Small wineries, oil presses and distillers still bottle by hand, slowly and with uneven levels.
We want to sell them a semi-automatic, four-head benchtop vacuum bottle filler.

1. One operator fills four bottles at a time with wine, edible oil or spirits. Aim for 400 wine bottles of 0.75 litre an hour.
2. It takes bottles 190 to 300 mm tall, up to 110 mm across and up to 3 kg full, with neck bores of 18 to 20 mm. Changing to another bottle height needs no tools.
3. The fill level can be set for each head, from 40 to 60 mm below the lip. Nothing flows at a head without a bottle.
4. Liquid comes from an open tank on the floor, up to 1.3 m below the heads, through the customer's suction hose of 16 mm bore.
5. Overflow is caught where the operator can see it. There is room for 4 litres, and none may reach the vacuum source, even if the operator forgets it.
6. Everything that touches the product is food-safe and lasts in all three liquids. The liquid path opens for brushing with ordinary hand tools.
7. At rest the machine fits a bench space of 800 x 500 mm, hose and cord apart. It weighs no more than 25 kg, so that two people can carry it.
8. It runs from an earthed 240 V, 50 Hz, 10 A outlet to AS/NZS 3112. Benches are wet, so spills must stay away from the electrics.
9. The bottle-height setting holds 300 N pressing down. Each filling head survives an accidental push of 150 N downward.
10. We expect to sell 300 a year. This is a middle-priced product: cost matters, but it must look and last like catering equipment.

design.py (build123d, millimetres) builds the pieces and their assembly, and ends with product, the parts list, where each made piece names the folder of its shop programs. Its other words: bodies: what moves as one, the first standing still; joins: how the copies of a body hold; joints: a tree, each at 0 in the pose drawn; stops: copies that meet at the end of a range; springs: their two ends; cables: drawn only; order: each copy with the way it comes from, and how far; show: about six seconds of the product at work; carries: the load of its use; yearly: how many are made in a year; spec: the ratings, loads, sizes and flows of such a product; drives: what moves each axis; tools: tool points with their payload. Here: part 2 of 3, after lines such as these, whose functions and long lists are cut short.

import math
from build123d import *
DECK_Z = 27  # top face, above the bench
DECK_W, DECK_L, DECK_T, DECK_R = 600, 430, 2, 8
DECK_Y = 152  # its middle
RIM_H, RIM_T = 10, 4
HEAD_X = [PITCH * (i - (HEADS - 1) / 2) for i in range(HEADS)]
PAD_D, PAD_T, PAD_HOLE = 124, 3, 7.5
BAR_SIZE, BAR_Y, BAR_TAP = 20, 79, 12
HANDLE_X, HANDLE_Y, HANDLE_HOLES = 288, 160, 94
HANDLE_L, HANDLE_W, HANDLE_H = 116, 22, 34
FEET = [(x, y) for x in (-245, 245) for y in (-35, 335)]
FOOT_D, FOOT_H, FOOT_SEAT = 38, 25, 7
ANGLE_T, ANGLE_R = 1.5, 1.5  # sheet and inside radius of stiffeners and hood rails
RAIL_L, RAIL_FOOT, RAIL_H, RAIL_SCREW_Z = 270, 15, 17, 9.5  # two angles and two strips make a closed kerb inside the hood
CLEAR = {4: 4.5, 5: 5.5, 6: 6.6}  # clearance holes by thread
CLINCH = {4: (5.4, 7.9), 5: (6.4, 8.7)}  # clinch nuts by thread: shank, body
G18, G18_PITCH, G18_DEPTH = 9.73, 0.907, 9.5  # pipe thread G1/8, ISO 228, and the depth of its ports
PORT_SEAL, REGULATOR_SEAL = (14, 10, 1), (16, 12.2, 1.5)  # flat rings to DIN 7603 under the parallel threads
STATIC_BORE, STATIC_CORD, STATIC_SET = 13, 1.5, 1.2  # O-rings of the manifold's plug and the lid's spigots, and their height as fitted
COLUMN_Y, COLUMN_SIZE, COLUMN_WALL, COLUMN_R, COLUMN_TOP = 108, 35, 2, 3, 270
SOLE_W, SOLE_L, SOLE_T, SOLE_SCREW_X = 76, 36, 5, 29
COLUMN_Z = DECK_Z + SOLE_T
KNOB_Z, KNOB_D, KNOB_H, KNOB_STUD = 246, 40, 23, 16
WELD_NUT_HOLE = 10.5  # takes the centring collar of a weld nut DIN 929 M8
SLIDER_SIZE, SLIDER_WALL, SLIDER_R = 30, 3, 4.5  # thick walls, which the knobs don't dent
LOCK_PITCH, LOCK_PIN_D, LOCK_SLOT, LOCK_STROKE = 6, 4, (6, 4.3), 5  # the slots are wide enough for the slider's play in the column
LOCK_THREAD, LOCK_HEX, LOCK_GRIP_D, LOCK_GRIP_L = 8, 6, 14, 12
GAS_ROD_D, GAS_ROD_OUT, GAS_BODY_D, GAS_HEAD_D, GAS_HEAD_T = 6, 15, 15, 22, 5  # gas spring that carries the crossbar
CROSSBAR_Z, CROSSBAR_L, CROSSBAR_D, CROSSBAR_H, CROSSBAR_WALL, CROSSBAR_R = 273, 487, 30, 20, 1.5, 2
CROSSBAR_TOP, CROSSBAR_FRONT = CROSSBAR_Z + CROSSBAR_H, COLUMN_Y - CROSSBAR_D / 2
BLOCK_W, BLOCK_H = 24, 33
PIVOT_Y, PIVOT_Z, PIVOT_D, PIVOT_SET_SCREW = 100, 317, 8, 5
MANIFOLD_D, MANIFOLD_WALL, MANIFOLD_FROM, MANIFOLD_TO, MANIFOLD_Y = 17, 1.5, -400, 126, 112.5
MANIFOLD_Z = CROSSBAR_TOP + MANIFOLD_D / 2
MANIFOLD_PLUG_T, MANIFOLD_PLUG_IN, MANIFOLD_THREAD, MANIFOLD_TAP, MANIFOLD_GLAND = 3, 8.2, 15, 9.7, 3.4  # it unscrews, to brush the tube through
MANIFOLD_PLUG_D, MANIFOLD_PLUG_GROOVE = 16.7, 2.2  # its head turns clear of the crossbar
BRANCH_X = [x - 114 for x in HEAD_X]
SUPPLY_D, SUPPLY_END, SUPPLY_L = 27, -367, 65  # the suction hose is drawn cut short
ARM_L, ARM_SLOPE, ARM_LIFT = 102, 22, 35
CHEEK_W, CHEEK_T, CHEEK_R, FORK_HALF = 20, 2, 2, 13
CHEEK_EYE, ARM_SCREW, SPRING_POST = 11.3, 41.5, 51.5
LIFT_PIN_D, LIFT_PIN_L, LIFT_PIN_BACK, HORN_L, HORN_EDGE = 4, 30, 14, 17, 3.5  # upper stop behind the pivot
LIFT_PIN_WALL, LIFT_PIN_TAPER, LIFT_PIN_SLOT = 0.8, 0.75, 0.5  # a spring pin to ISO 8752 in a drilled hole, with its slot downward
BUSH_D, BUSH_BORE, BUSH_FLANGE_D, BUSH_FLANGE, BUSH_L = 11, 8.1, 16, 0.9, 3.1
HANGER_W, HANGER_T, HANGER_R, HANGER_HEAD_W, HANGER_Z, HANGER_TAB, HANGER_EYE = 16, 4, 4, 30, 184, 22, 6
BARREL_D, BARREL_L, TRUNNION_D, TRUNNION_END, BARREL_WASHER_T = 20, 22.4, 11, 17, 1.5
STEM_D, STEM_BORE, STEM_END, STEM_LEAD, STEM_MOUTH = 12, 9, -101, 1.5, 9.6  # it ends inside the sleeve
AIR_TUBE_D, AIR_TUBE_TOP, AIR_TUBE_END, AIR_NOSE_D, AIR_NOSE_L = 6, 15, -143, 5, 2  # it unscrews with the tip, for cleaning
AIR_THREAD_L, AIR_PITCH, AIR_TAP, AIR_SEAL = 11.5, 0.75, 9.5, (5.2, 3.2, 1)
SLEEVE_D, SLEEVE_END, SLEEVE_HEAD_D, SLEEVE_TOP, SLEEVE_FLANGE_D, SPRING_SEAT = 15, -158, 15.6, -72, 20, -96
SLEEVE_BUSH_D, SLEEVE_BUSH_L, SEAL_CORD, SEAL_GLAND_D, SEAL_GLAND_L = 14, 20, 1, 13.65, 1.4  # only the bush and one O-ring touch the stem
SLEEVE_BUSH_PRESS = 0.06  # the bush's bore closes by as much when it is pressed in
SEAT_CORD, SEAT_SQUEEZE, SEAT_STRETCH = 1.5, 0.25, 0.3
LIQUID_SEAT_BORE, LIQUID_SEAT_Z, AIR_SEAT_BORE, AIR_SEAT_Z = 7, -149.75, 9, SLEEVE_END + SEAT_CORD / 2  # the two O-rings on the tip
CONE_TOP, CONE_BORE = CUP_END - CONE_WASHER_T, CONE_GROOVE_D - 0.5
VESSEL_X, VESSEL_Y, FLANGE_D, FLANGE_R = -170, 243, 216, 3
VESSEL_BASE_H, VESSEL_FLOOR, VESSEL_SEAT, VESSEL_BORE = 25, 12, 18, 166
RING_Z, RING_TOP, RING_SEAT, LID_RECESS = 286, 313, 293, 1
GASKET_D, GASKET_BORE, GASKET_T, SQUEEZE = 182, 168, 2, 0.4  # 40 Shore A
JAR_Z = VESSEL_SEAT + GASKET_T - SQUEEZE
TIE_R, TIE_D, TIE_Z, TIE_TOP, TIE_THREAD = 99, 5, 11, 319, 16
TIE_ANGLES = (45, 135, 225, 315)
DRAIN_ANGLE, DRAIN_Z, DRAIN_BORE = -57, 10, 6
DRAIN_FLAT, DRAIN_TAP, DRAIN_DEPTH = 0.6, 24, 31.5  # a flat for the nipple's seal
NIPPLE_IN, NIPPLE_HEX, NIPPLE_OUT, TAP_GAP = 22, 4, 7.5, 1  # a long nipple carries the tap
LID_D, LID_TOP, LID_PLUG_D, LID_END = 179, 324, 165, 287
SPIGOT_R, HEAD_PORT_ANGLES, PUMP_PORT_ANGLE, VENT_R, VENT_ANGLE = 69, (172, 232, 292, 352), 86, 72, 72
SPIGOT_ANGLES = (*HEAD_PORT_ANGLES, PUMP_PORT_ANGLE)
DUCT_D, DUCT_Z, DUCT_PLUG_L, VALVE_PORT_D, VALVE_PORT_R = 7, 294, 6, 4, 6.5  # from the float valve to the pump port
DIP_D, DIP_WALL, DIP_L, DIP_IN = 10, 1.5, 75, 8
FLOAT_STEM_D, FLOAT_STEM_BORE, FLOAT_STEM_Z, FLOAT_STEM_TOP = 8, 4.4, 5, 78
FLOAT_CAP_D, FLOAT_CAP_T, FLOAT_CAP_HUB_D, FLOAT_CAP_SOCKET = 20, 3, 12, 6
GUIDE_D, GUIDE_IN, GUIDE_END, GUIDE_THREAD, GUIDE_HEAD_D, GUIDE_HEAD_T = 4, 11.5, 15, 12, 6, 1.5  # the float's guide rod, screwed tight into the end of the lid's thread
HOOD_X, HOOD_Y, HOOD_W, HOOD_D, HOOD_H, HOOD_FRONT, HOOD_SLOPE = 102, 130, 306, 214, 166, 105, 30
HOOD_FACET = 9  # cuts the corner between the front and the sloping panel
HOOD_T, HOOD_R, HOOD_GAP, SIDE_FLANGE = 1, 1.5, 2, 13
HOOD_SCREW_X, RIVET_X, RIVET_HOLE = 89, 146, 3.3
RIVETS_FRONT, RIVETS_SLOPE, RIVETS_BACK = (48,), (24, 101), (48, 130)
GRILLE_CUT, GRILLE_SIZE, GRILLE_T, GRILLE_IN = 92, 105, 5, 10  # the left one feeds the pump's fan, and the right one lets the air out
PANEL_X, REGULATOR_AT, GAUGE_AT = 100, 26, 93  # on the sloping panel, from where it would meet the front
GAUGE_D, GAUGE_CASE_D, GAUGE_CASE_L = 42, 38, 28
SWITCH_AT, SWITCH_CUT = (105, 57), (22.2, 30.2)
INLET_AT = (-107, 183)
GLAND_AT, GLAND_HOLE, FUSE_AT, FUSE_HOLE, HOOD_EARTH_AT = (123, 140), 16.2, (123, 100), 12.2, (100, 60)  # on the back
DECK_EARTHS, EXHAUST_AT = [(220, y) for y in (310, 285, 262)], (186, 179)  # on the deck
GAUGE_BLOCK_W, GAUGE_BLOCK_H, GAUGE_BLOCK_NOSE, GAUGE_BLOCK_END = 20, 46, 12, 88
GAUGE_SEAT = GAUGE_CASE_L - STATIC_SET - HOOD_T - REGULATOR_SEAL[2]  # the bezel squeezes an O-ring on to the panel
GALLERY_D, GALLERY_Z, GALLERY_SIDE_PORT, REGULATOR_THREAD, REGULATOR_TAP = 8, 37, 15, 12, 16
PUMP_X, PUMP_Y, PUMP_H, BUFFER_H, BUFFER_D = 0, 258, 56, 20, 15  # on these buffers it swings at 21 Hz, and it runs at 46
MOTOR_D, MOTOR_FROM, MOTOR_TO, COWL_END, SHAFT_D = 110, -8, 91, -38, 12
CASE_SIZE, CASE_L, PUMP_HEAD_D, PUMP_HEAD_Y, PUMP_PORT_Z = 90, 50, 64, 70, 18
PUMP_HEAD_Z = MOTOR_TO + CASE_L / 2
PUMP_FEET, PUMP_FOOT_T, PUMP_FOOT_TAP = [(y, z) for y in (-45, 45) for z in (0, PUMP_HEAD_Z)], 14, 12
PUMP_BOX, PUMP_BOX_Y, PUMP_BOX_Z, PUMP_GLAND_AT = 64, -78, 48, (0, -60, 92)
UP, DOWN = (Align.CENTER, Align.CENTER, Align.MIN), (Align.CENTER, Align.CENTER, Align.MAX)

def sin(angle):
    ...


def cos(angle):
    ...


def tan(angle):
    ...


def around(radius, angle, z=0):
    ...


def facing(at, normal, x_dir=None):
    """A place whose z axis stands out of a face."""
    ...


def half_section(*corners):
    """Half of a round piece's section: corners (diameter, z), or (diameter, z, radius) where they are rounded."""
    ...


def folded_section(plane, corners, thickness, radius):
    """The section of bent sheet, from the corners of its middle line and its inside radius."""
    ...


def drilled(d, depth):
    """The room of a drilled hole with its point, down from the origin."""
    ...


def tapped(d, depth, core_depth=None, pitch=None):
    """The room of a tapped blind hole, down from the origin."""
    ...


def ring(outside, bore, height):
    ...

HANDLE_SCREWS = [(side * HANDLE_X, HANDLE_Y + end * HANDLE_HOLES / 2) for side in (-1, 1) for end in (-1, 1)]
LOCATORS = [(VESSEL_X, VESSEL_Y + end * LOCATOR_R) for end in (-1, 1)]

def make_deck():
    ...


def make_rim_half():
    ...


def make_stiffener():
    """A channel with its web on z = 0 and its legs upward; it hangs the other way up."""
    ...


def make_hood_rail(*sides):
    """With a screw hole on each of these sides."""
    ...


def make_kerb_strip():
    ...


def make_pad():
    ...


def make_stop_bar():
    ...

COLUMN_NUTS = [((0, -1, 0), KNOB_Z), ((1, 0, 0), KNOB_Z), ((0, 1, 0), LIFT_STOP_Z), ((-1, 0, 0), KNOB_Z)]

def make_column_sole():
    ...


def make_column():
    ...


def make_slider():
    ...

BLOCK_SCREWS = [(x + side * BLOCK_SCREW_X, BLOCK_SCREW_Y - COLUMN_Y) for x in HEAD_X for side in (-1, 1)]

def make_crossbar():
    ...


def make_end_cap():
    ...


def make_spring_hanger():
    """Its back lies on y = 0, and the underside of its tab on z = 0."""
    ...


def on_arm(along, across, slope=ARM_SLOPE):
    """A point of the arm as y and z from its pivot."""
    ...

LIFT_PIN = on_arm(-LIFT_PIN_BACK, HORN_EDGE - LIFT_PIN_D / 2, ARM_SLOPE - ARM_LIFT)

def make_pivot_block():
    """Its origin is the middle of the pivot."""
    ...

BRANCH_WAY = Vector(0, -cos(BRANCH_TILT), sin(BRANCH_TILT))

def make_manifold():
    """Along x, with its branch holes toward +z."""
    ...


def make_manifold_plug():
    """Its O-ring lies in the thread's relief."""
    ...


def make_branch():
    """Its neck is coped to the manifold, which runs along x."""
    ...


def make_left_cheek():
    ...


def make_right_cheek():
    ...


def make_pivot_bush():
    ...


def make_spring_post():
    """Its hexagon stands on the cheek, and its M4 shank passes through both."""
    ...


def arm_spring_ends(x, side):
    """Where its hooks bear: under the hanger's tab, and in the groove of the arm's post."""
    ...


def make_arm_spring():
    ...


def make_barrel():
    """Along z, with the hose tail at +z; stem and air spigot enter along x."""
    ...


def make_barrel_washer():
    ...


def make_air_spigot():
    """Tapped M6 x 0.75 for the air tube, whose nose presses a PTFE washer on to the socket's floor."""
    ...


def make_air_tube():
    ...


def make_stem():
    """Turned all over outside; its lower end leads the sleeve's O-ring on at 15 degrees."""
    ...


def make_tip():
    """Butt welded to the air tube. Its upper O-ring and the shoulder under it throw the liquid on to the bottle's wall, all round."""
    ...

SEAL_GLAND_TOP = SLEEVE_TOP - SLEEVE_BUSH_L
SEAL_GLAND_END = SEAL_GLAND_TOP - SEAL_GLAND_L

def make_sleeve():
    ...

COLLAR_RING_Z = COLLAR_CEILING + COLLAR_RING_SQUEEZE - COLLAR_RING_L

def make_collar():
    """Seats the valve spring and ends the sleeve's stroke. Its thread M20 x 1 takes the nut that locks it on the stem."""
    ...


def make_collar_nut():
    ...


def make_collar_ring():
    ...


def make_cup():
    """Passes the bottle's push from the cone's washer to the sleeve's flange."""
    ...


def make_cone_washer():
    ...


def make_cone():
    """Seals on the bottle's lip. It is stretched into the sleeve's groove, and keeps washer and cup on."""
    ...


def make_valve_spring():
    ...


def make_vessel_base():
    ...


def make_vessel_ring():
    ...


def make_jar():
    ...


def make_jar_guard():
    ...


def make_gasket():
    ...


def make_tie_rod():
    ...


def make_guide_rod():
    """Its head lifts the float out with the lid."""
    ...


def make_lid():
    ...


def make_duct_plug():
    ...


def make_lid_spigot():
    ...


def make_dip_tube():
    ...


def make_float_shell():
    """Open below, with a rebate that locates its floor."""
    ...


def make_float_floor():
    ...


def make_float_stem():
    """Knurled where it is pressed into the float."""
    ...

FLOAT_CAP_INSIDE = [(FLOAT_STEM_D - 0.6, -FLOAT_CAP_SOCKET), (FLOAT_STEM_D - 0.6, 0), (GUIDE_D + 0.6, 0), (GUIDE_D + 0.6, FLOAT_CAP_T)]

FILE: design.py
def make_float_cap():
    """The soft disc that shuts the pump's port."""
    with BuildPart() as cap:
        revolve(half_section((FLOAT_CAP_D, FLOAT_CAP_T), (FLOAT_CAP_D - 0.2, 0), (FLOAT_CAP_HUB_D, 0), (FLOAT_CAP_HUB_D - 0.4, -FLOAT_CAP_SOCKET), *FLOAT_CAP_INSIDE), Axis.Z)
    return cap.part


# ---- Pump housing

HOOD_RUN = (HOOD_H - HOOD_FRONT) / tan(HOOD_SLOPE)


def hood_corners(inset):
    """The hood's outline as (y, z), this far inside its outer face."""
    turn = inset * tan((90 - HOOD_SLOPE) / 4)  # each of the facet's two bends
    along = HOOD_FACET + turn
    return [(inset, HOOD_GAP), (inset, HOOD_FRONT - along),
            (along * cos(HOOD_SLOPE) + inset * sin(HOOD_SLOPE), HOOD_FRONT + along * sin(HOOD_SLOPE) - inset * cos(HOOD_SLOPE)),
            (HOOD_RUN + inset * tan(HOOD_SLOPE / 2), HOOD_H - inset), (HOOD_D - inset, HOOD_H - inset), (HOOD_D - inset, HOOD_GAP)]


def on_front(x, z):
    return facing((x, 0, z), (0, -1, 0), (1, 0, 0))


def on_slope(x, along):
    return facing((x, along * cos(HOOD_SLOPE), HOOD_FRONT + along * sin(HOOD_SLOPE)), (0, -sin(HOOD_SLOPE), cos(HOOD_SLOPE)), (1, 0, 0))


def on_top(x, y):
    return Pos(x, y, HOOD_H)


def on_back(x, z):
    return facing((x, HOOD_D, z), (0, 1, 0), (1, 0, 0))


def rivet_places(x):
    return [on_front(x, z) for z in RIVETS_FRONT] + [on_slope(x, along) for along in RIVETS_SLOPE] + [on_back(x, z) for z in RIVETS_BACK]


HOOD_RIVETS = rivet_places(-RIVET_X) + rivet_places(RIVET_X)
HOOD_SCREWS = [wall(side * HOOD_SCREW_X, RAIL_SCREW_Z) for wall, side in ((on_front, 1), (on_back, -1), (on_back, 1))]  # none behind the column
HOOD_HOLES = [(RIVET_HOLE, HOOD_RIVETS), (CLEAR[4], HOOD_SCREWS), (GAUGE_CASE_D + 0.4, [on_slope(PANEL_X, GAUGE_AT)]), (REGULATOR_THREAD + 0.2, [on_slope(PANEL_X, REGULATOR_AT)]),
              (PORT_SEAL[1], [on_top(*INLET_AT)]), (GLAND_HOLE, [on_back(*GLAND_AT)]), (FUSE_HOLE, [on_back(*FUSE_AT)])]


def make_hood():
    with BuildPart() as hood:
        extrude(folded_section(Plane.YZ, hood_corners(HOOD_T / 2), HOOD_T, HOOD_R), amount=HOOD_W / 2, both=True)
        for d, places in HOOD_HOLES:
            with Locations(*places):
                Hole(d / 2, 2 * HOOD_T)
        with Locations(on_front(*SWITCH_AT)):
            Box(*SWITCH_CUT, 4 * HOOD_T, mode=Mode.SUBTRACT)
    return hood.part


SIDE_CORNERS = hood_corners(2 * HOOD_T + HOOD_R)  # where the side panel's flanges begin
GRILLE_AT = (PUMP_Y - HOOD_Y, BUFFER_H + PUMP_H)  # on the pump's axis


def side_outline():
    with BuildSketch() as outline:
        Polygon(*reversed(SIDE_CORNERS), align=None)
        with Locations(GRILLE_AT):
            Rectangle(GRILLE_CUT, GRILLE_CUT, mode=Mode.SUBTRACT)
    return outline.sketch


def make_left_side():
    """Its outer face lies on x = 0, and its five flanges point to +x."""
    with BuildPart() as side:
        extrude(Plane.YZ * side_outline(), amount=HOOD_T, dir=(1, 0, 0))
        for a, b in zip(SIDE_CORNERS, SIDE_CORNERS[1:]):
            edge, reach = Vector(0, *b) - Vector(0, *a), HOOD_R + HOOD_T / 2
            with BuildSketch(Plane(origin=(0, *a), x_dir=(1, 0, 0), z_dir=edge)) as flange:
                with BuildLine():
                    FilletPolyline((HOOD_T / 2, 1), (HOOD_T / 2, -reach), (SIDE_FLANGE, -reach), radius=reach)
                trace(line_width=HOOD_T)
            extrude(flange.sketch, amount=edge.length, dir=edge.normalized())
        with Locations(*rivet_places(HOOD_W / 2 - RIVET_X)):
            Hole(RIVET_HOLE / 2, 3 * HOOD_T)
    return side.part


def make_right_side():
    with BuildPart() as side:
        add(make_left_side())
        mirror(about=Plane.YZ, mode=Mode.REPLACE)
    return side.part


def make_gauge_block():
    """Joins filter, pump, gauge and regulator. Its origin is where the regulator clamps it behind the panel; y runs up the slope."""
    with BuildPart() as block:
        with BuildSketch(Plane.YZ):
            Polygon((-GAUGE_BLOCK_NOSE, 0), (-GAUGE_BLOCK_NOSE, -GAUGE_BLOCK_H), (GAUGE_BLOCK_END, -GAUGE_BLOCK_H), (GAUGE_BLOCK_END, -GAUGE_SEAT),
                    (GAUGE_BLOCK_NOSE, -GAUGE_SEAT), (GAUGE_BLOCK_NOSE, 0), align=None)
        extrude(amount=GAUGE_BLOCK_W / 2, both=True)
        with Locations(facing((0, GAUGE_BLOCK_END, -GALLERY_Z), (0, 1, 0))):
            add(tapped(G18, G18_DEPTH), mode=Mode.SUBTRACT)
            add(drilled(GALLERY_D, GAUGE_BLOCK_END), mode=Mode.SUBTRACT)
        add(tapped(REGULATOR_THREAD, REGULATOR_TAP, GALLERY_Z), mode=Mode.SUBTRACT)
        with Locations((0, GAUGE_AT - REGULATOR_AT, -GAUGE_SEAT)):
            add(tapped(G18, G18_DEPTH, GALLERY_Z - GAUGE_SEAT), mode=Mode.SUBTRACT)
        with Locations(facing((-GAUGE_BLOCK_W / 2, GALLERY_SIDE_PORT, -GALLERY_Z), (-1, 0, 0))):
            add(tapped(G18, G18_DEPTH), mode=Mode.SUBTRACT)
    return block.part


# ---- Standard parts

FLATS = {4: 7, 5: 8, 6: 10, 8: 13}
NUT_H, LOCK_NUT_H = {4: 3.2, 5: 4.7, 6: 5.2, 8: 6.8}, {4: 5, 6: 7, 8: 9.2}
WASHERS, WELD_NUT_H, STUD_FLANGE_T = {4: (9, 4.3, 0.8), 5: (10, 5.3, 1), 6: (12, 6.4, 1.6), 8: (16, 8.4, 1.6)}, 6.5, 1


def hexagon(flats, height, z=0):
    with BuildPart() as prism:
        with BuildSketch(Plane.XY.offset(z)):
            RegularPolygon(flats / 2, 6, major_radius=False)
        extrude(amount=height)
        face, edge = 0.96 * flats, 0.07 * flats
        revolve(half_section((0, z), (face, z), (1.2 * flats, z + edge), (1.2 * flats, z + height - edge), (face, z + height), (0, z + height)), Axis.Z, mode=Mode.INTERSECT)
    return prism.part


def shank(d, length):
    """The corners of a screw's shank, from its tip up to its head."""
    return (0, -length), (0.76 * d, -length), (d, 0.12 * d - length), (d, 0)


def socket_screw(corners, key, top, depth):
    with BuildPart() as screw:
        revolve(half_section(*corners, (0, top)), Axis.Z)
        with BuildSketch(Plane.XY.offset(top)):
            RegularPolygon(key / 2, 6, major_radius=False)
        extrude(amount=-depth, mode=Mode.SUBTRACT)
    return screw.part


def make_cap_screw(d, length):
    head, key = {4: (7, 3), 5: (8.5, 4), 6: (10, 5), 8: (13, 6)}[d]
    return socket_screw([*shank(d, length), (head, 0), (head, 0.9 * d), (0.9 * head, d)], key, d, 0.55 * d)


def make_button_screw(d, length):
    return socket_screw([*shank(d, length), (1.9 * d, 0), (1.9 * d, 0.08 * d), (1.5 * d, 0.38 * d), (0.85 * d, 0.55 * d)], 0.6 * d, 0.55 * d, 0.33 * d)


def make_countersunk_screw(d, length):
    return socket_screw([*shank(d, length)[:3], (d, -0.62 * d), (2.24 * d, 0)], 0.6 * d, 0, 0.44 * d)


def make_set_screw(d, length):
    return socket_screw(shank(d, length), d / 2, 0, 0.45 * d)


def make_pivot_bolt():
    with BuildPart() as bolt:
        add(hexagon(FLATS[PIVOT_D], 5.3))
        revolve(half_section(*shank(PIVOT_D, 45), (0, 0)), Axis.Z)
    return bolt.part


def make_nut(d):
    with BuildPart() as nut:
        add(hexagon(FLATS[d], NUT_H[d]))
        Hole(d / 2)
    return nut.part


def make_lock_nut(d):
    with BuildPart() as nut:
        add(hexagon(FLATS[d], NUT_H[d]))
        revolve(half_section((0, NUT_H[d]), (0.94 * FLATS[d], NUT_H[d]), (0.8 * FLATS[d], LOCK_NUT_H[d]), (0, LOCK_NUT_H[d])), Axis.Z)
        Hole(d / 2)
    return nut.part


def make_dome_nut():
    with BuildPart() as nut:
        add(hexagon(FLATS[5], 4))
        revolve(half_section((0, 4), (7.6, 4), (7.6, 10, 3.7), (0, 10)), Axis.Z)
        Cylinder(5 / 2, 6, align=UP, mode=Mode.SUBTRACT)
    return nut.part


def make_flange_nut():
    """M4, with teeth under its flange."""
    with BuildPart() as nut:
        add(hexagon(FLATS[4], 3.8, 0.8))
        revolve(half_section((0, 0), (10, 0), (10, 0.8), (6, 1.6), (0, 1.6)), Axis.Z)
        Hole(4 / 2)
    return nut.part


def make_weld_nut():
    with BuildPart() as nut:
        add(hexagon(14, WELD_NUT_H))
        Cylinder(WELD_NUT_HOLE / 2 - 0.05, 0.9, align=DOWN)
        Hole(8 / 2)
    return nut.part


def make_clinch_nut(d):
    collar, body = CLINCH[d]
    with BuildPart() as nut:
        revolve(half_section((d, -0.9), (collar, -0.9), (collar, 0), (body, 0), (body, 2), (d, 2)), Axis.Z)
    return nut.part


def make_weld_stud(d, length):
    """ISO 13918 PT: its flange stands on the sheet, and leaves no mark on the far side."""
    with BuildPart() as stud:
        revolve(half_section((0, 0), (d + 1.5, 0), (d + 1.5, STUD_FLANGE_T), (d, STUD_FLANGE_T), (d, length - 0.1 * d), (0.8 * d, length), (0, length)), Axis.Z)
    return stud.part


def make_lift_pin():
    """As it sits in its hole, with the slot toward +x."""
    bore, end = LIFT_PIN_D - 2 * LIFT_PIN_WALL, LIFT_PIN_D - LIFT_PIN_WALL
    with BuildPart() as pin:
        revolve(half_section((bore, 0), (end, 0), (LIFT_PIN_D, LIFT_PIN_TAPER), (LIFT_PIN_D, LIFT_PIN_L - LIFT_PIN_TAPER), (end, LIFT_PIN_L), (bore, LIFT_PIN_L)), Axis.Z)
        Box(LIFT_PIN_D, LIFT_PIN_SLOT, LIFT_PIN_L, align=(Align.MIN, Align.CENTER, Align.MIN), mode=Mode.SUBTRACT)
    return pin.part


def make_o_ring(bore, cord):
    with BuildPart() as seal:
        Torus((bore + cord) / 2, cord / 2)
    return seal.part


def make_blind_rivet():
    back = -2 * HOOD_T
    with BuildPart() as rivet:
        revolve(half_section((0, 0.4), (2, 0.4), (2, 1.3), (4.4, 1.1), (6.7, 0.45), (6.7, 0), (3.2, 0), (3.2, back), (4.6, back), (4.6, back - 1.5),
                             (3, back - 4.2), (0, back - 4.2)), Axis.Z)
    return rivet.part


# ---- Bought units


def make_foot():
    with BuildPart() as foot:
        revolve(half_section((6.4, -2), (9, 0), (FOOT_D, 0), (FOOT_D - 6, -FOOT_H, 2), (14, -FOOT_H), (14, -FOOT_SEAT), (6.4, -FOOT_SEAT)), Axis.Z)
    return foot.part


def make_handle():
    with BuildPart() as handle:
        with BuildSketch(Plane.YZ) as side:
            Rectangle(HANDLE_L, HANDLE_H, align=(Align.CENTER, Align.MIN))
            Rectangle(2 * HANDLE_HOLES - HANDLE_L, HANDLE_H - 9, align=(Align.CENTER, Align.MIN), mode=Mode.SUBTRACT)
            fillet(side.vertices().group_by(Axis.Y)[1], 10)
            fillet(side.vertices().group_by(Axis.Y)[-1], 12)
        extrude(amount=HANDLE_W / 2, both=True)
        fillet([e for f in handle.faces().filter_by(Axis.X) for e in f.edges() if e.center().Z > 1], 3)
        with Locations(*[(0, end * HANDLE_HOLES / 2) for end in (-1, 1)]):
            Cylinder(6 / 2, 12, align=UP, mode=Mode.SUBTRACT)  # M6 bushes
    return handle.part


def make_star_knob():
    hub = KNOB_H / 2
    with BuildPart() as knob:
        with BuildSketch(Plane.XY.offset(hub)) as star:
            Circle(KNOB_D / 2)
            with PolarLocations(KNOB_D * 0.72, 5):
                Circle(KNOB_D * 0.36, mode=Mode.SUBTRACT)
            fillet(star.vertices(), 3)
        extrude(amount=KNOB_H - hub)
        fillet(knob.faces().sort_by(Axis.Z)[-1].edges(), 1.5)
        Cylinder(8, hub, align=UP)
    return knob.part


def make_knob_stud():
    """With the plastic tip that bears on the slider."""
    with BuildPart() as stud:
        revolve(half_section((0, -KNOB_STUD), (6, -KNOB_STUD), (6, 1.5 - KNOB_STUD), (8, 2 - KNOB_STUD), (8, 0), (0, 0)), Axis.Z)
    return stud.part


def make_lock_body():
    """Its hexagon stands on the weld nut."""
    with BuildPart() as body:
        add(hexagon(FLATS[8], LOCK_HEX))
        Cylinder(8 / 2, LOCK_THREAD, align=DOWN)
        Hole(LOCK_PIN_D / 2 + 0.05)
    return body.part


def make_lock_pin():
    """With its pull knob, drawn sprung into the slider's wall."""
    tip, top = SLIDER_SIZE / 2 - SLIDER_WALL - COLUMN_SIZE / 2 - WELD_NUT_H, LOCK_HEX + LOCK_GRIP_L
    with BuildPart() as pin:
        revolve(half_section((0, tip), (LOCK_PIN_D - 1, tip), (LOCK_PIN_D, tip + 0.5), (LOCK_PIN_D, LOCK_HEX), (LOCK_GRIP_D, LOCK_HEX),
                             (LOCK_GRIP_D, top, 2), (0, top)), Axis.Z)
    return pin.part


def make_gas_spring():
    """Pushed in, with its rod down. Its head centres it in the slider."""
    length = CROSSBAR_Z - DECK_Z
    with BuildPart() as spring:
        revolve(half_section((0, 0), (GAS_ROD_D, 0), (GAS_ROD_D, GAS_ROD_OUT), (GAS_BODY_D, GAS_ROD_OUT), (GAS_BODY_D, length - GAS_HEAD_T),
                             (GAS_HEAD_D, length - GAS_HEAD_T), (GAS_HEAD_D, length), (0, length)), Axis.Z)
    return spring.part


def make_hose_clip():
    with BuildPart() as clip:
        add(ring(SUPPLY_D + 1.2, SUPPLY_D - 0.4, 9))
        with Locations((0, SUPPLY_D / 2 + 3.5, 4.5)):
            Box(14, 7, 9)
            Cylinder(3.5, 22, rotation=(0, 90, 0))
    return clip.part


FITTING_HEX, FITTING_L, FITTING_THREAD, FITTING_BORE = 5, 25, 9, 4


def hose_tail(z):
    """The corners of a barbed tail for hose of 6 bore, upward from z."""
    return [corner for k in range(4) for corner in ((5.8, z + 4 * k), (7, z + 4 * k))] + [(5.8, z + 16), (0, z + 16)]


def make_hose_fitting():
    with BuildPart() as fitting:
        add(hexagon(14, FITTING_HEX))
        revolve(half_section((0, -FITTING_THREAD), (G18 - 1, -FITTING_THREAD), (G18, 0.5 - FITTING_THREAD), (G18, 1), (5.8, 1), *hose_tail(FITTING_L - 16)), Axis.Z)
        Hole(FITTING_BORE / 2)
    return fitting.part


ELBOW_H = 9


def make_hose_elbow():
    """Its tail points to +x."""
    with BuildPart() as elbow:
        Box(12, 12, 15, align=UP)
        Cylinder(G18 / 2, 7, align=DOWN)
        with Locations(facing((0, 0, ELBOW_H), (1, 0, 0))):
            add(revolve(half_section((0, 5), (5.8, 5), *hose_tail(FITTING_L - 16)), Axis.Z, mode=Mode.PRIVATE))
            Cylinder(FITTING_BORE / 2, FITTING_L, align=UP, mode=Mode.SUBTRACT)
        with Locations((0, 0, ELBOW_H + FITTING_BORE / 2)):
            Cylinder(FITTING_BORE / 2 + 0.5, 20, align=DOWN, mode=Mode.SUBTRACT)
    return elbow.part


def make_silencer():
    """With a female port."""
    with BuildPart() as silencer:
        add(hexagon(14, 9))
        revolve(half_section((0, 9), (13, 9), (11, 20), (0, 20)), Axis.Z)
        Cylinder(G18 / 2, 8.5, align=UP, mode=Mode.SUBTRACT)
        Cylinder(3.5, 18, align=UP, mode=Mode.SUBTRACT)
    return silencer.part


def make_grille():
    """Its slats fall outward and overlap; y is upward."""
    body, window = GRILLE_CUT - 0.4, GRILLE_CUT - 6
    with BuildPart() as grille:
        Box(GRILLE_SIZE, GRILLE_SIZE, GRILLE_T, align=UP)
        fillet(grille.edges().filter_by(Axis.Z), 4)
        Box(body, body, GRILLE_IN, align=DOWN)
        with BuildSketch(Plane.YZ):  # snap wedges
            Polygon((body / 2, -HOOD_T), (GRILLE_CUT / 2 + 0.5, -HOOD_T), (body / 2, 1 - GRILLE_IN), align=None)
            mirror(about=Plane.YZ)
        extrude(amount=10, both=True)
        with BuildSketch(Plane.YZ):
            with Locations((0, (GRILLE_T - GRILLE_IN) / 2)):
                with GridLocations(11, 1, 7, 1):
                    Rectangle(6.3, 30, rotation=40)
            Rectangle(window, 2 * GRILLE_IN + 2, mode=Mode.INTERSECT)
        extrude(amount=window / 2, both=True, mode=Mode.SUBTRACT)
    return grille.part


FILTER_D, FILTER_L, FILTER_OUT = 30, 40, 20


def make_filter():
    """Hangs from its female port; its tail points to +x."""
    with BuildPart() as body:
        revolve(half_section((G18, 0), (18, 0), (18, -8), (FILTER_D, -10), (FILTER_D, -FILTER_L, 4), (0, -FILTER_L), (0, 3 - FILTER_L), (FILTER_D - 6, 3 - FILTER_L),
                             (FILTER_D - 6, -12), (G18, -12)), Axis.Z)
        with Locations(facing((FILTER_D / 2 - 2, 0, -FILTER_OUT), (1, 0, 0))):
            add(revolve(half_section((0, 0), (5.8, 0), *hose_tail(FITTING_L - 16)), Axis.Z, mode=Mode.PRIVATE))
            with Locations((0, 0, FITTING_L)):
                Hole(FITTING_BORE / 2, FITTING_L + 4)
    return body.part


TAP_L = 39


def make_drain_nipple():
    """Its origin is the face that presses the seal."""
    with BuildPart() as nipple:
        add(hexagon(14, NIPPLE_HEX))
        with Locations((0, 0, -NIPPLE_IN)):
            Cylinder(G18 / 2, NIPPLE_IN + NIPPLE_HEX + NIPPLE_OUT, align=UP)
        Hole(DRAIN_BORE / 2)
    return nipple.part


def make_tap_body():
    """Mini ball valve along x, with its male end at -x."""
    with BuildPart() as body:
        with Locations(facing((0, 0, 0), (1, 0, 0), (0, 1, 0))):
            Cylinder(8, TAP_L - 16)
            add(hexagon(17, 5, 7 - TAP_L / 2))
            add(hexagon(17, 9.5, TAP_L / 2 - 9.5))
            Cylinder(G18 / 2, TAP_L / 2, align=DOWN)
        Cylinder(5, 15.5, align=UP)
        with Locations(facing((TAP_L / 2, 0, 0), (1, 0, 0))):
            CounterBoreHole(DRAIN_BORE / 2, G18 / 2, 7.5)
        Sphere(4.35, mode=Mode.SUBTRACT)
        Cylinder(2.6, 20, align=UP, mode=Mode.SUBTRACT)
    return body.part


def make_tap_handle():
    """Ball, spindle and handle, drawn shut."""
    with BuildPart() as handle:
        Sphere(4.2)
        Cylinder(2.5, 17, align=UP)
        Cylinder(DRAIN_BORE / 2 - 0.5, 10, rotation=(90, 0, 0), mode=Mode.SUBTRACT)
        with BuildSketch(Plane.XY.offset(15.8)):
            Circle(5)
            SlotOverall(28, 6, rotation=90)
        extrude(amount=8)
    return handle.part


GAUGE_NECK, GAUGE_TOP, GAUGE_DIAL_D = 8, GAUGE_CASE_L + 6, 34


def make_gauge_case():
    with BuildPart() as case:
        Box(14, 14, GAUGE_NECK, align=UP)
        revolve(half_section((2, -8), (G18, -8), (G18, GAUGE_NECK), (GAUGE_CASE_D, GAUGE_NECK, 2), (GAUGE_CASE_D, GAUGE_CASE_L), (GAUGE_D, GAUGE_CASE_L), (GAUGE_D, GAUGE_TOP, 2),
                             (GAUGE_DIAL_D, GAUGE_TOP), (GAUGE_DIAL_D, GAUGE_TOP - 4), (0, GAUGE_TOP - 4), (0, 0), (2, 0)), Axis.Z)
    return case.part


def make_gauge_dial():
    with BuildPart() as dial:
        with BuildSketch(Plane.XY.offset(GAUGE_TOP - 4)):
            Circle(GAUGE_DIAL_D / 2)
            with PolarLocations(14, 21, -45, 270, endpoint=True):
                Rectangle(2.6, 0.5, mode=Mode.SUBTRACT)  # 0 to -1 bar
        extrude(amount=0.5)
    return dial.part


def make_gauge_pointer():
    with BuildPart() as pointer:
        with BuildSketch(Plane.XY.offset(GAUGE_TOP - 3.5)):
            Circle(2)
            Polygon((-5, -1), (14, -0.2), (14, 0.2), (-5, 1), align=None, rotation=-45)
        extrude(amount=0.6)
    return pointer.part


REGULATOR_KNOB_D, REGULATOR_KNOB_H = 26, 20
NEEDLE_SEAT, NEEDLE_THREAD, NEEDLE_TURNS = 4.5, (4, 14), 4  # wide open it passes all the pump's air at 0.05 bar


def make_regulator_body():
    """Needle valve cartridge; room air enters through two sides of its hexagon."""
    low, high = NEEDLE_THREAD
    with BuildPart() as body:
        add(hexagon(17, 6))
        Cylinder(REGULATOR_THREAD / 2, 14, align=DOWN)
        Cylinder(5.5, high, align=UP)
        revolve(half_section((0, high), (6, high), (6, low), (7.5, low), (7.5, -10), (NEEDLE_SEAT, -10), (NEEDLE_SEAT, -14), (0, -14)), Axis.Z, mode=Mode.SUBTRACT)
        with Locations(facing((0, 0, 2.2), (0, 1, 0))):
            Cylinder(1.6, 20, mode=Mode.SUBTRACT)
    return body.part


def make_regulator_knob():
    with BuildPart() as knob:
        with BuildSketch(Plane.XY.offset(8)) as grip:
            Circle(REGULATOR_KNOB_D / 2)
            with PolarLocations(REGULATOR_KNOB_D / 2 + 2, 8):
                Circle(3.5, mode=Mode.SUBTRACT)
            fillet(grip.vertices(), 1)
        extrude(amount=REGULATOR_KNOB_H - 8)
        fillet(knob.faces().sort_by(Axis.Z)[-1].edges(), 0.8)
        Cylinder(6, 16, align=UP, mode=Mode.SUBTRACT)
        revolve(half_section((0, -14), (NEEDLE_SEAT - 2, -14), (NEEDLE_SEAT + 0.5, -9), (NEEDLE_SEAT + 0.5, NEEDLE_THREAD[0]), (6, NEEDLE_THREAD[0]), (6, 16),
                             (0, 16)), Axis.Z)  # needle and its thread
    return knob.part


SWITCH_TABS = [(x, y) for y in (-10, 0) for x in (-5.5, 5.5)]  # the two poles lie side by side: each joins a middle tab to the one below it
SWITCH_DEPTH, TAB, RECEPTACLE_L = 17, (6.3, 0.8, 9), 20


def make_switch_housing():
    w, h = SWITCH_CUT
    with BuildPart() as housing:
        Box(25, 32, 2.2, align=UP)
        fillet(housing.edges().filter_by(Axis.Z), 1)
        Box(w - 0.3, h - 0.3, SWITCH_DEPTH, align=DOWN)
        with BuildSketch(Plane.YZ):  # snap wedges
            Polygon((h / 2 - 0.2, -HOOD_T), (h / 2 + 0.5, -HOOD_T), (h / 2 - 0.2, -11), align=None)
            mirror(about=Plane.YZ)
        extrude(amount=5, both=True)
        with Locations((0, 0, -5.5)):
            Box(w - 1.7, h - 2.3, 10, align=UP, mode=Mode.SUBTRACT)
        with Locations(facing((0, 0, 1.1), (1, 0, 0))):
            Cylinder(0.65, w - 0.8, mode=Mode.SUBTRACT)
        with Locations(*[(x, y, -SWITCH_DEPTH) for x, y in SWITCH_TABS]):
            Box(*TAB, align=DOWN)
    return housing.part


def make_switch_rocker():
    w, r = SWITCH_CUT[0], SWITCH_CUT[1] / 2 - 1.3
    with BuildPart() as rocker:
        with BuildSketch(Plane.YZ):
            with Locations((0, 1.1)):
                Circle(r)
                Polygon((0, 1.4), (-r, 3.4), (-r, -2), (r, -2), (r, 3.4), align=None, rotation=8, mode=Mode.INTERSECT)
        extrude(amount=w / 2 - 1, both=True)
        with Locations(facing((0, 0, 1.1), (1, 0, 0))):
            Cylinder(0.6, w - 0.9)
    return rocker.part


CORD_D = 6.5


def make_gland():
    with BuildPart() as gland:
        add(hexagon(19, 5.5))
        add(hexagon(19, 8, 6.5))
        revolve(half_section((0, -8), (16, -8), (16, 14), (18, 14), (18, 23, 5), (0, 23)), Axis.Z)
        Hole(CORD_D / 2)
    return gland.part


def make_panel_nut(d, flats, height):
    with BuildPart() as nut:
        add(hexagon(flats, height))
        Hole(d / 2)
    return nut.part


FUSE_L = 29
FUSE_TABS = [Pos(x, 0, -FUSE_L) * Rot(0, 0, 90) for x in (-3.5, 3.5)]


def make_fuse_holder():
    with BuildPart() as holder:
        revolve(half_section((0, 7), (11, 7), (11, 2.5), (15, 2.5), (15, 0), (12, 0), (12, -10), (10.5, -10), (10.5, -FUSE_L), (0, -FUSE_L)), Axis.Z)
        with Locations((0, 0, 7)):
            Box(12, 1.2, 2, mode=Mode.SUBTRACT)  # coin slot of the cap
        with Locations(*FUSE_TABS):
            Box(*TAB, align=DOWN)
    return holder.part


def make_receptacle():
    """Its sleeve covers the tab and the wire's crimp."""
    w, t, length = TAB
    with BuildPart() as receptacle:
        Box(9, 4.5, RECEPTACLE_L, align=DOWN)
        fillet(receptacle.edges().filter_by(Axis.Z), 1)
        Box(w, t - 0.04, length, align=DOWN, mode=Mode.SUBTRACT)
        with Locations((0, 0, -length)):
            Cylinder(1.2, RECEPTACLE_L, align=DOWN, mode=Mode.SUBTRACT)
    return receptacle.part


LUG_L, LUG_T, LUG_WIRE_Z = 17, 0.8, 2.2


def make_ring_terminal():
    with BuildPart() as terminal:
        with BuildSketch():
            Circle(4)
            Rectangle(8, 2.8, align=(Align.MIN, Align.CENTER))
            Circle(2.15, mode=Mode.SUBTRACT)
        extrude(amount=LUG_T)
        with Locations(facing((7, 0, LUG_WIRE_Z), (1, 0, 0))):
            Cylinder(2.15, LUG_L - 7, align=UP)
    return terminal.part


def make_plug():
    """AS/NZS 3112, lying on the bench; the cord enters from -y."""
    with BuildPart() as plug:
        with Locations(facing((0, 0, 18), (0, 1, 0), (1, 0, 0))):
            add(revolve(half_section((0, 0), (10, 0), (12, 18), (36, 32), (36, 42, 2), (0, 42)), Axis.Z, mode=Mode.PRIVATE))
            with Locations(Location((-6.9, -4, 42), (0, 0, 30)), Location((6.9, -4, 42), (0, 0, -30)), Location((0, 10.3, 42))):
                Box(1.6, 6.4, 17, align=UP)
    return plug.part


def fan_cowl():
    with BuildPart() as cowl:
        revolve(half_section((0, COWL_END), (MOTOR_D, COWL_END, 5), (MOTOR_D, MOTOR_FROM), (MOTOR_D - 6, MOTOR_FROM), (MOTOR_D - 6, COWL_END + 3), (0, COWL_END + 3)), Axis.Z)
        with BuildSketch(Plane.XY.offset(COWL_END)):
            for radius in (40, 32, 24, 16):
                Circle(radius + 2.5)
                Circle(radius - 2.5, mode=Mode.SUBTRACT)
            with PolarLocations(0, 3):
                Rectangle(MOTOR_D, 4, mode=Mode.SUBTRACT)
        extrude(amount=4, mode=Mode.SUBTRACT)
    return cowl.part


def make_vacuum_pump():
    """Motor with its fan cowl, crankcase, diaphragm head, feet, and the box that holds terminals and capacitor."""
    with BuildPart() as pump:
        with BuildSketch(Plane.XY.offset(MOTOR_FROM)):
            Circle(MOTOR_D * 0.44)
            with PolarLocations(MOTOR_D * 0.45, 24):
                Rectangle(MOTOR_D * 0.1, 2)
        extrude(amount=MOTOR_TO - MOTOR_FROM)
        with BuildSketch(Plane.XY.offset(MOTOR_TO)):
            RectangleRounded(CASE_SIZE, CASE_SIZE, 12)
        extrude(amount=CASE_L)
        with BuildSketch(Plane.XY.offset(MOTOR_FROM)):
            for side in (-1, 1):
                with Locations((PUMP_FOOT_T / 2 - PUMP_H, side * 45)):
                    Rectangle(PUMP_FOOT_T, 16)
                with Locations((-38, side * 34)):
                    Rectangle(24, 10, rotation=-side * 45)
        extrude(amount=PUMP_HEAD_Z - 2 * MOTOR_FROM)
        with Locations(facing((0, PUMP_HEAD_Y, PUMP_HEAD_Z), (0, 1, 0))):
            Cylinder(PUMP_HEAD_D / 2, 14, align=DOWN)
            Cylinder(CASE_L / 2 - 1, PUMP_HEAD_Y - CASE_SIZE / 2, align=DOWN)
        with Locations((0, PUMP_BOX_Y, PUMP_BOX_Z)):
            Box(PUMP_BOX - 4, 44, PUMP_BOX - 4, align=(Align.CENTER, Align.MIN, Align.CENTER))
            Box(PUMP_BOX, 8, PUMP_BOX, align=(Align.CENTER, Align.MIN, Align.CENTER))
        with Locations(PUMP_GLAND_AT):
            Cylinder(8, 16, align=DOWN)
        with Locations(*[facing((0, PUMP_HEAD_Y, PUMP_HEAD_Z + side * PUMP_PORT_Z), (0, 1, 0)) for side in (-1, 1)]):
            Hole(G18 / 2, G18_DEPTH)
        with Locations(*[facing((-PUMP_H, y, z), (-1, 0, 0)) for y, z in PUMP_FEET]):
            Hole(4 / 2, PUMP_FOOT_TAP)
        with Locations((0, 0, PUMP_HEAD_Z + 1)):
            Cylinder(SHAFT_D / 2 + 0.05, PUMP_HEAD_Z - COWL_END, align=DOWN, mode=Mode.SUBTRACT)
        add(fan_cowl())
    return pump.part


def make_pump_rotor():
    """Shaft and fan; the counterweighted eccentric stays inside the crankcase"""
    with BuildPart() as rotor:
        with Locations((0, 0, PUMP_HEAD_Z)):
            Cylinder(SHAFT_D / 2, PUMP_HEAD_Z - COWL_END - 6, align=DOWN)
        with Locations((0, 0, (COWL_END + MOTOR_FROM) / 2 + 1)):
            Cylinder(11, 18)
            with PolarLocations(26, 7):
                Box(36, 3, 18)
    return rotor.part


def make_buffer():
    """Rubber between two plates, each with a stud."""
    with BuildPart() as buffer:
        revolve(half_section(*shank(4, 10), (BUFFER_D, 0), (BUFFER_D, BUFFER_H), *[(d, BUFFER_H - z) for d, z in reversed(shank(4, 10))]), Axis.Z)
    return buffer.part


EYE_D, EYE_WIRE, EYE_NECK, EYE_NUT_AT, EYE_SHANK = 33, 7, 28, 32, 55


def make_eye_screw():
    """With its nut on."""
    with BuildPart() as eye:
        Torus((EYE_D - EYE_WIRE) / 2, EYE_WIRE / 2)
        with Locations(facing(((EYE_D - EYE_WIRE) / 2, 0, 0), (1, 0, 0))):
            Cylinder(EYE_WIRE / 2 - 0.1, EYE_NECK - (EYE_D - EYE_WIRE) / 2, align=UP)
            Cylinder(6 / 2, EYE_SHANK - (EYE_D - EYE_WIRE) / 2, align=UP)
        with Locations(facing((EYE_NUT_AT, 0, 0), (1, 0, 0), (0, 1, 0))):
            add(hexagon(FLATS[6], NUT_H[6]))
    return eye.part


def make_spare_cap():
    with BuildPart() as cap:
        revolve(half_section((0, 0), (36, 0), (36, 3, 1), (20, 3), (19, 5), (14, 5), (13, 3), (0, 3)), Axis.Z)
    return cap.part


# ---- Places

ON_DECK = Pos(0, 0, DECK_Z)
UNDER_Z = DECK_Z - DECK_T
FLIP = Rot(180, 0, 0)
LEFT, RIGHT = (-1, 0, 0), (1, 0, 0)
BLOCKS = [Pos(x, PIVOT_Y, PIVOT_Z) for x in HEAD_X]
ARMS = [facing((x, PIVOT_Y, PIVOT_Z), LEFT, (0, *on_arm(1, 0))) for x in HEAD_X]
NOZZLE_Y, NOZZLE_Z = PIVOT_Y + on_arm(ARM_L, 0)[0], PIVOT_Z + on_arm(ARM_L, 0)[1]
NOZZLES = [Pos(x, NOZZLE_Y, NOZZLE_Z) for x in HEAD_X]
INWARD = [1 if x < 0 else -1 for x in HEAD_X]  # each arm's spring hangs on the side toward the column
ARM_SPRINGS = [arm_spring_ends(x, side) for x, side in zip(HEAD_X, INWARD)]
BRANCHES = [facing((x, MANIFOLD_Y, MANIFOLD_Z), BRANCH_WAY, RIGHT) for x in BRANCH_X]
MANIFOLD_END = facing((MANIFOLD_TO, MANIFOLD_Y, MANIFOLD_Z), RIGHT)
*KNOBS, LIFT_STOP, LOCK_NUT = [facing((0, COLUMN_Y, z), side, (0, 0, 1)) for side, z in COLUMN_NUTS]
LOCK = LOCK_NUT * Pos(0, 0, COLUMN_SIZE / 2 + WELD_NUT_H)
VESSEL = Pos(VESSEL_X, VESSEL_Y, DECK_Z)
DRAIN = VESSEL * Rot(0, 0, DRAIN_ANGLE) * Pos(FLANGE_D / 2 - DRAIN_FLAT, 0, DRAIN_Z)
NIPPLE = DRAIN * facing((PORT_SEAL[2], 0, 0), RIGHT, (0, 1, 0))
TAP = DRAIN * Pos(PORT_SEAL[2] + NIPPLE_HEX + TAP_GAP + TAP_L / 2, 0, 0) * Rot(0, 0, 180)  # with its female end on the nipple
*SPIGOTS, LID_PORT = [VESSEL * Pos(around(SPIGOT_R, angle, LID_TOP)) for angle in SPIGOT_ANGLES]
VENT = VESSEL * Pos(around(VENT_R, VENT_ANGLE, LID_TOP))
HOOD = Pos(HOOD_X, HOOD_Y, DECK_Z)
INSIDE = Pos(0, 0, -HOOD_T) * FLIP  # from a place on the hood to its inner face
RAILS = [HOOD * Pos(0, HOOD_T), HOOD * Pos(0, HOOD_D - HOOD_T) * Rot(0, 0, 180)]
GRILLES = [HOOD * facing((side * HOOD_W / 2, *GRILLE_AT), (side, 0, 0), (0, side, 0)) for side in (-1, 1)]
ON_SEAL = Pos(0, 0, PORT_SEAL[2])  # from a port to the fitting on its sealing ring
REGULATOR = HOOD * on_slope(PANEL_X, REGULATOR_AT) * Pos(0, 0, REGULATOR_SEAL[2])
GAUGE_BLOCK = REGULATOR * Pos(0, 0, -HOOD_T - 2 * REGULATOR_SEAL[2])
GAUGE = GAUGE_BLOCK * Pos(0, GAUGE_AT - REGULATOR_AT, -GAUGE_SEAT)
BLOCK_IN = GAUGE_BLOCK * facing((0, GAUGE_BLOCK_END, -GALLERY_Z), (0, 1, 0), RIGHT)

BLOCK_OUT = GAUGE_BLOCK * facing((-GAUGE_BLOCK_W / 2, GALLERY_SIDE_PORT, -GALLERY_Z), LEFT, (0, 1, 0))
INLET, SWITCH, GLAND, FUSE = HOOD * on_top(*INLET_AT), HOOD * on_front(*SWITCH_AT), HOOD * on_back(*GLAND_AT), HOOD * on_back(*FUSE_AT)
FILTER, EXHAUST = INLET * Pos(0, 0, -HOOD_T - PORT_SEAL[2]), ON_DECK * Pos(EXHAUST_AT)
RECEPTACLES = [SWITCH * Pos(x, y, -SWITCH_DEPTH) for x, y in SWITCH_TABS] + [FUSE * tab for tab in FUSE_TABS]
EARTH_STUDS = [ON_DECK * Pos(at) * Rot(0, 0, 180) for at in DECK_EARTHS] + [HOOD * on_back(*HOOD_EARTH_AT) * INSIDE * Rot(0, 0, 90)]
EARTH_LUGS = [stud * Pos(0, 0, STUD_FLANGE_T + WASHERS[4][2]) for stud in EARTH_STUDS]
PUMP = facing((PUMP_X, PUMP_Y, DECK_Z + BUFFER_H + PUMP_H), RIGHT, (0, 0, 1))
PUMP_INLET, PUMP_OUTLET = [PUMP * facing((0, PUMP_HEAD_Y, PUMP_HEAD_Z + side * PUMP_PORT_Z), (0, 1, 0), (0, 0, side)) for side in (-1, 1)]
PLUG = Pos(388, 372, 0) * Rot(0, 0, 35)
EYE_TILT = math.degrees(math.atan2(FLATS[6] - EYE_WIRE, 2 * EYE_NUT_AT + EYE_D - EYE_WIRE))  # it lies on its eye and its nut
EYE_SCREW = Pos(0, 24, DECK_Z + (EYE_WIRE + (EYE_D - EYE_WIRE) * sin(EYE_TILT)) / 2) * Rot(0, 0, 136) * Rot(0, -EYE_TILT, 0)


def copies(piece, places):
    return [place * piece for place in places]


def on_each(frames, *places):
    return [frame * place for frame in frames for place in places]


def below_deck(points, gap=0):
    return [Pos(x, y, UNDER_Z - gap) * FLIP for x, y in points]


def sideways(distance):
    """The two places this far to the left and right of a pivot, facing outward."""
    return facing((-distance, 0, 0), LEFT, (0, 0, 1)), facing((distance, 0, 0), RIGHT, (0, 0, 1))


def across_arms(along, distance, way=1):
    """On each arm's screw, this far toward its spring's side, facing that way or, with way -1, the other."""
    return [arm * facing((along, 0, -side * distance), (0, 0, -side * way), RIGHT) for arm, side in zip(ARMS, INWARD)]


if __name__ == "__main__":
    sole_screws = [(side * SOLE_SCREW_X, COLUMN_Y) for side in (-1, 1)]
    washer_face = BLOCK_W / 2 + BUSH_L + WASHERS[8][2]
    assembly = Compound(children=[
        Pos(0, 0, UNDER_Z) * make_deck(),  # Deck-1
        *copies(make_rim_half(), [Pos(0, DECK_Y, UNDER_Z - RIM_H) * Rot(0, 0, turn) for turn in (0, 180)]),  # Rim half
        *copies(make_stiffener(), [Pos(x, DECK_Y, UNDER_Z) * Rot(0, 180, 0) for x, _ in sole_screws]),  # Stiffener
        RAILS[0] * make_hood_rail(1),  # Front rail-1
        RAILS[1] * make_hood_rail(-1, 1),  # Rear rail-1
        *copies(make_kerb_strip(), [HOOD * facing((side * RAIL_L / 2, HOOD_D / 2, RAIL_H / 2), (side, 0, 0), (0, 1, 0)) for side in (-1, 1)]),  # Kerb strip
        *copies(make_clinch_nut(4), [HOOD * screw * INSIDE * Pos(0, 0, ANGLE_T) for screw in HOOD_SCREWS]),  # Rail nut
        *copies(make_weld_stud(6, 20), below_deck(FEET)),  # Foot stud
        *copies(make_foot(), [Pos(x, y, UNDER_Z) for x, y in FEET]),  # Foot
        *copies(ring(*WASHERS[6]), below_deck(FEET, FOOT_SEAT) + below_deck(sole_screws, ANGLE_T)),  # Washer M6
        *copies(make_lock_nut(6), below_deck(FEET, FOOT_SEAT + WASHERS[6][2]) + below_deck(sole_screws, ANGLE_T + WASHERS[6][2])),  # Nut M6
        *copies(make_pad(), [Pos(x, 0, DECK_Z) for x in HEAD_X]),  # Pad
        *copies(make_clinch_nut(5), below_deck([(x, 0) for x in HEAD_X])),  # Pad nut
        *copies(make_countersunk_screw(5, 10), [Pos(x, 0, DECK_Z + PAD_T) for x in HEAD_X]),  # Pad screw
        Pos(0, BAR_Y, DECK_Z) * make_stop_bar(),  # Stop bar-1
        *copies(make_cap_screw(5, 12), below_deck([(x, BAR_Y) for x in HEAD_X])),  # Bar screw
        *copies(make_handle(), [Pos(side * HANDLE_X, HANDLE_Y, DECK_Z) for side in (-1, 1)]),  # Handle
        *copies(make_cap_screw(6, 12), below_deck(HANDLE_SCREWS)),  # Handle screw
        *copies(make_cap_screw(5, 8), [Pos(x, y, DECK_Z) for x, y in LOCATORS]),  # Locating screw
        *copies(make_nut(5), below_deck(LOCATORS)),  # Nut M5
        Pos(0, COLUMN_Y, DECK_Z) * make_column_sole(),  # Column sole-1
        Pos(0, COLUMN_Y, COLUMN_Z) * make_column(),  # Column-1
        *copies(make_cap_screw(6, 20), [Pos(x, y, COLUMN_Z) for x, y in sole_screws]),  # Sole screw
        *copies(make_weld_nut(), on_each([*KNOBS, LIFT_STOP, LOCK_NUT], Pos(0, 0, COLUMN_SIZE / 2))),  # Weld nut
        *copies(make_star_knob(), on_each(KNOBS, Pos(0, 0, SLIDER_SIZE / 2 + KNOB_STUD))),  # Star knob
        *copies(make_knob_stud(), on_each(KNOBS, Pos(0, 0, SLIDER_SIZE / 2 + KNOB_STUD))),  # Knob stud
        LIFT_STOP * Pos(0, 0, COLUMN_SIZE / 2 + WELD_NUT_H) * make_cap_screw(8, 12),  # Lift stop screw-1
        LOCK * make_lock_body(),  # Lock body-1
        LOCK * make_lock_pin(),  # Lock pin-1
        Pos(0, COLUMN_Y, DECK_Z) * make_gas_spring(),  # Gas spring-1
        Pos(0, COLUMN_Y, COLUMN_Z) * make_slider(),  # Slider-1
        Pos(0, COLUMN_Y, CROSSBAR_Z + CROSSBAR_H / 2) * make_crossbar(),  # Crossbar-1
        *copies(make_end_cap(), [facing((side * CROSSBAR_L / 2, COLUMN_Y, CROSSBAR_Z + CROSSBAR_H / 2), (side, 0, 0), (0, 1, 0)) for side in (-1, 1)]),  # End cap
        *copies(make_spring_hanger(), [Pos(x, CROSSBAR_FRONT, HANGER_Z) for x in HEAD_X]),  # Spring hanger
        facing((0, MANIFOLD_Y, MANIFOLD_Z), BRANCH_WAY, RIGHT) * make_manifold(),  # Manifold-1
        MANIFOLD_END * make_manifold_plug(),  # Manifold plug-1
        MANIFOLD_END * Pos(0, 0, MANIFOLD_PLUG_GROOVE / 2 - MANIFOLD_GLAND) * make_o_ring(STATIC_BORE, STATIC_CORD),  # Plug seal-1
        *copies(make_branch(), BRANCHES),  # Branch
        facing((SUPPLY_END, MANIFOLD_Y, MANIFOLD_Z), LEFT) * ring(SUPPLY_D, MANIFOLD_D - 0.2, SUPPLY_L),  # Suction hose-1
        facing((SUPPLY_END - 1, MANIFOLD_Y, MANIFOLD_Z), LEFT, (0, -0.5, -0.87)) * Rot(0, 0, 180) * make_hose_clip(),  # Hose clip-1
        *copies(make_pivot_block(), BLOCKS),  # Pivot block
        *copies(make_cap_screw(4, 8), [Pos(x, COLUMN_Y + y, CROSSBAR_TOP - CROSSBAR_WALL) * FLIP for x, y in BLOCK_SCREWS]),  # Block screw
        *copies(make_lift_pin(), on_each(BLOCKS, facing((-LIFT_PIN_L / 2, *LIFT_PIN), RIGHT, (0, 0, -1)))),  # Lift pin
        *copies(make_pivot_bush(), on_each(BLOCKS, *sideways(BLOCK_W / 2))),  # Pivot bush
        *copies(ring(*WASHERS[8]), on_each(BLOCKS, *sideways(BLOCK_W / 2 + BUSH_L))),  # Pivot washer
        *copies(make_pivot_bolt(), on_each(BLOCKS, sideways(washer_face)[1])),  # Pivot bolt
        *copies(make_lock_nut(8), on_each(BLOCKS, sideways(washer_face)[0])),  # Pivot nut
        *copies(make_set_screw(PIVOT_SET_SCREW, 5), on_each(BLOCKS, facing((0, -PIVOT_D / 2 - 5, 0), (0, -1, 0)))),  # Pivot set screw
        *copies(make_left_cheek(), ARMS),  # Left cheek
        *copies(make_right_cheek(), ARMS),  # Right cheek
        *copies(make_cap_screw(4, 8), across_arms(ARM_SCREW, -CHEEK_T, -1)),  # Arm screw
        *copies(make_nut(4), across_arms(ARM_SCREW, CHEEK_T)),  # Arm nut
        *copies(make_spring_post(), across_arms(SPRING_POST, CHEEK_T)),  # Spring post
        *copies(make_lock_nut(4), across_arms(SPRING_POST, -CHEEK_T, -1)),  # Spring nut
        *copies(make_arm_spring(), [facing(low, high - low) for low, high in ARM_SPRINGS]),  # Arm spring
        *copies(make_barrel(), on_each(NOZZLES, sideways(0)[0])),  # Barrel
        *copies(make_barrel_washer(), on_each(NOZZLES, *sideways(BARREL_L / 2))),  # Barrel washer
        *copies(make_air_spigot(), NOZZLES),  # Air spigot
        *copies(ring(*AIR_SEAL), on_each(NOZZLES, Pos(0, 0, AIR_TUBE_TOP))),  # Air seal
        *copies(make_air_tube(), NOZZLES),  # Air tube
        *copies(make_stem(), NOZZLES),  # Stem
        *copies(make_tip(), NOZZLES),  # Tip
        *copies(make_o_ring(LIQUID_SEAT_BORE, SEAT_CORD), on_each(NOZZLES, Pos(0, 0, LIQUID_SEAT_Z))),  # Tip seal
        *copies(make_o_ring(AIR_SEAT_BORE, SEAT_CORD), on_each(NOZZLES, Pos(0, 0, AIR_SEAT_Z))),  # Seat seal
        *copies(make_collar(), NOZZLES),  # Collar
        *copies(make_collar_ring(), on_each(NOZZLES, Pos(0, 0, COLLAR_RING_Z))),  # Collar ring
        *copies(make_collar_nut(), NOZZLES),  # Collar nut
        *copies(make_valve_spring(), on_each(NOZZLES, Pos(0, 0, SPRING_SEAT))),  # Valve spring
        *copies(make_sleeve(), NOZZLES),  # Sleeve
        *copies(ring(SLEEVE_BUSH_D + SLEEVE_BUSH_PRESS, STEM_D + 0.08, SLEEVE_BUSH_L), on_each(NOZZLES, Pos(0, 0, SEAL_GLAND_TOP))),  # Sleeve bush
        *copies(make_o_ring(STEM_D, SEAL_CORD), on_each(NOZZLES, Pos(0, 0, SEAL_GLAND_END + SEAL_GLAND_L / 2))),  # Stem seal
        *copies(make_cup(), NOZZLES),  # Cup
        *copies(make_cone_washer(), on_each(NOZZLES, Pos(0, 0, CONE_TOP))),  # Cone washer
        *copies(make_cone(), NOZZLES),  # Cone
        VESSEL * make_vessel_base(),  # Vessel base-1
        *copies(make_gasket(), [VESSEL * Pos(0, 0, z) for z in (VESSEL_SEAT, RING_SEAT - GASKET_T, RING_TOP - LID_RECESS)]),  # Gasket
        VESSEL * Pos(0, 0, JAR_Z) * make_jar(),  # Jar-1
        VESSEL * Pos(0, 0, VESSEL_BASE_H) * make_jar_guard(),  # Jar guard-1
        VESSEL * make_vessel_ring(),  # Vessel ring-1
        *copies(make_tie_rod(), [VESSEL * Pos(around(TIE_R, angle, TIE_Z)) for angle in TIE_ANGLES]),  # Tie rod
        *copies(ring(*WASHERS[5]), [VESSEL * Pos(around(TIE_R, angle, RING_TOP)) for angle in TIE_ANGLES]),  # Tie washer
        *copies(make_dome_nut(), [VESSEL * Pos(around(TIE_R, angle, RING_TOP + WASHERS[5][2])) for angle in TIE_ANGLES]),  # Dome nut
        DRAIN * facing((0, 0, 0), RIGHT) * ring(*PORT_SEAL),  # Drain seal-1
        NIPPLE * make_drain_nipple(),  # Drain nipple-1
        TAP * make_tap_body(),  # Drain tap-1
        TAP * make_tap_handle(),  # Tap handle-1
        VESSEL * make_lid(),  # Lid-1
        *copies(make_lid_spigot(), [*SPIGOTS, LID_PORT]),  # Lid spigot
        *copies(make_o_ring(STATIC_BORE, STATIC_CORD), on_each([*SPIGOTS, LID_PORT], Pos(0, 0, -STATIC_SET / 2))),  # Spigot seal
        *copies(make_dip_tube(), on_each(SPIGOTS, Pos(0, 0, LID_END + DIP_IN - DIP_L - LID_TOP))),  # Dip tube
        VENT * ring(*WASHERS[5]),  # Vent seal-1
        VENT * Pos(0, 0, WASHERS[5][2]) * make_cap_screw(5, 12),  # Vent screw-1
        VESSEL * facing(around(LID_PLUG_D / 2 - 0.5, PUMP_PORT_ANGLE, DUCT_Z), around(1, PUMP_PORT_ANGLE)) * make_duct_plug(),  # Duct plug-1
        VESSEL * Pos(0, 0, GUIDE_END) * make_guide_rod(),  # Guide rod-1
        VESSEL * Pos(0, 0, VESSEL_FLOOR) * make_float_shell(),  # Float shell-1
        VESSEL * Pos(0, 0, VESSEL_FLOOR) * make_float_floor(),  # Float floor-1
        VESSEL * Pos(0, 0, VESSEL_FLOOR + FLOAT_STEM_Z) * make_float_stem(),  # Float stem-1
        VESSEL * Pos(0, 0, VESSEL_FLOOR + FLOAT_STEM_TOP) * make_float_cap(),  # Float cap-1
        *copies(make_hose_fitting(), on_each([INLET, BLOCK_IN, BLOCK_OUT], ON_SEAL) + [EXHAUST]),  # Hose fitting
        *copies(ring(*PORT_SEAL), [INLET, BLOCK_IN, BLOCK_OUT, FILTER]),  # Port seal
        HOOD * make_hood(),  # Hood-1
        HOOD * Pos(-HOOD_W / 2, 0) * make_left_side(),  # Left side-1
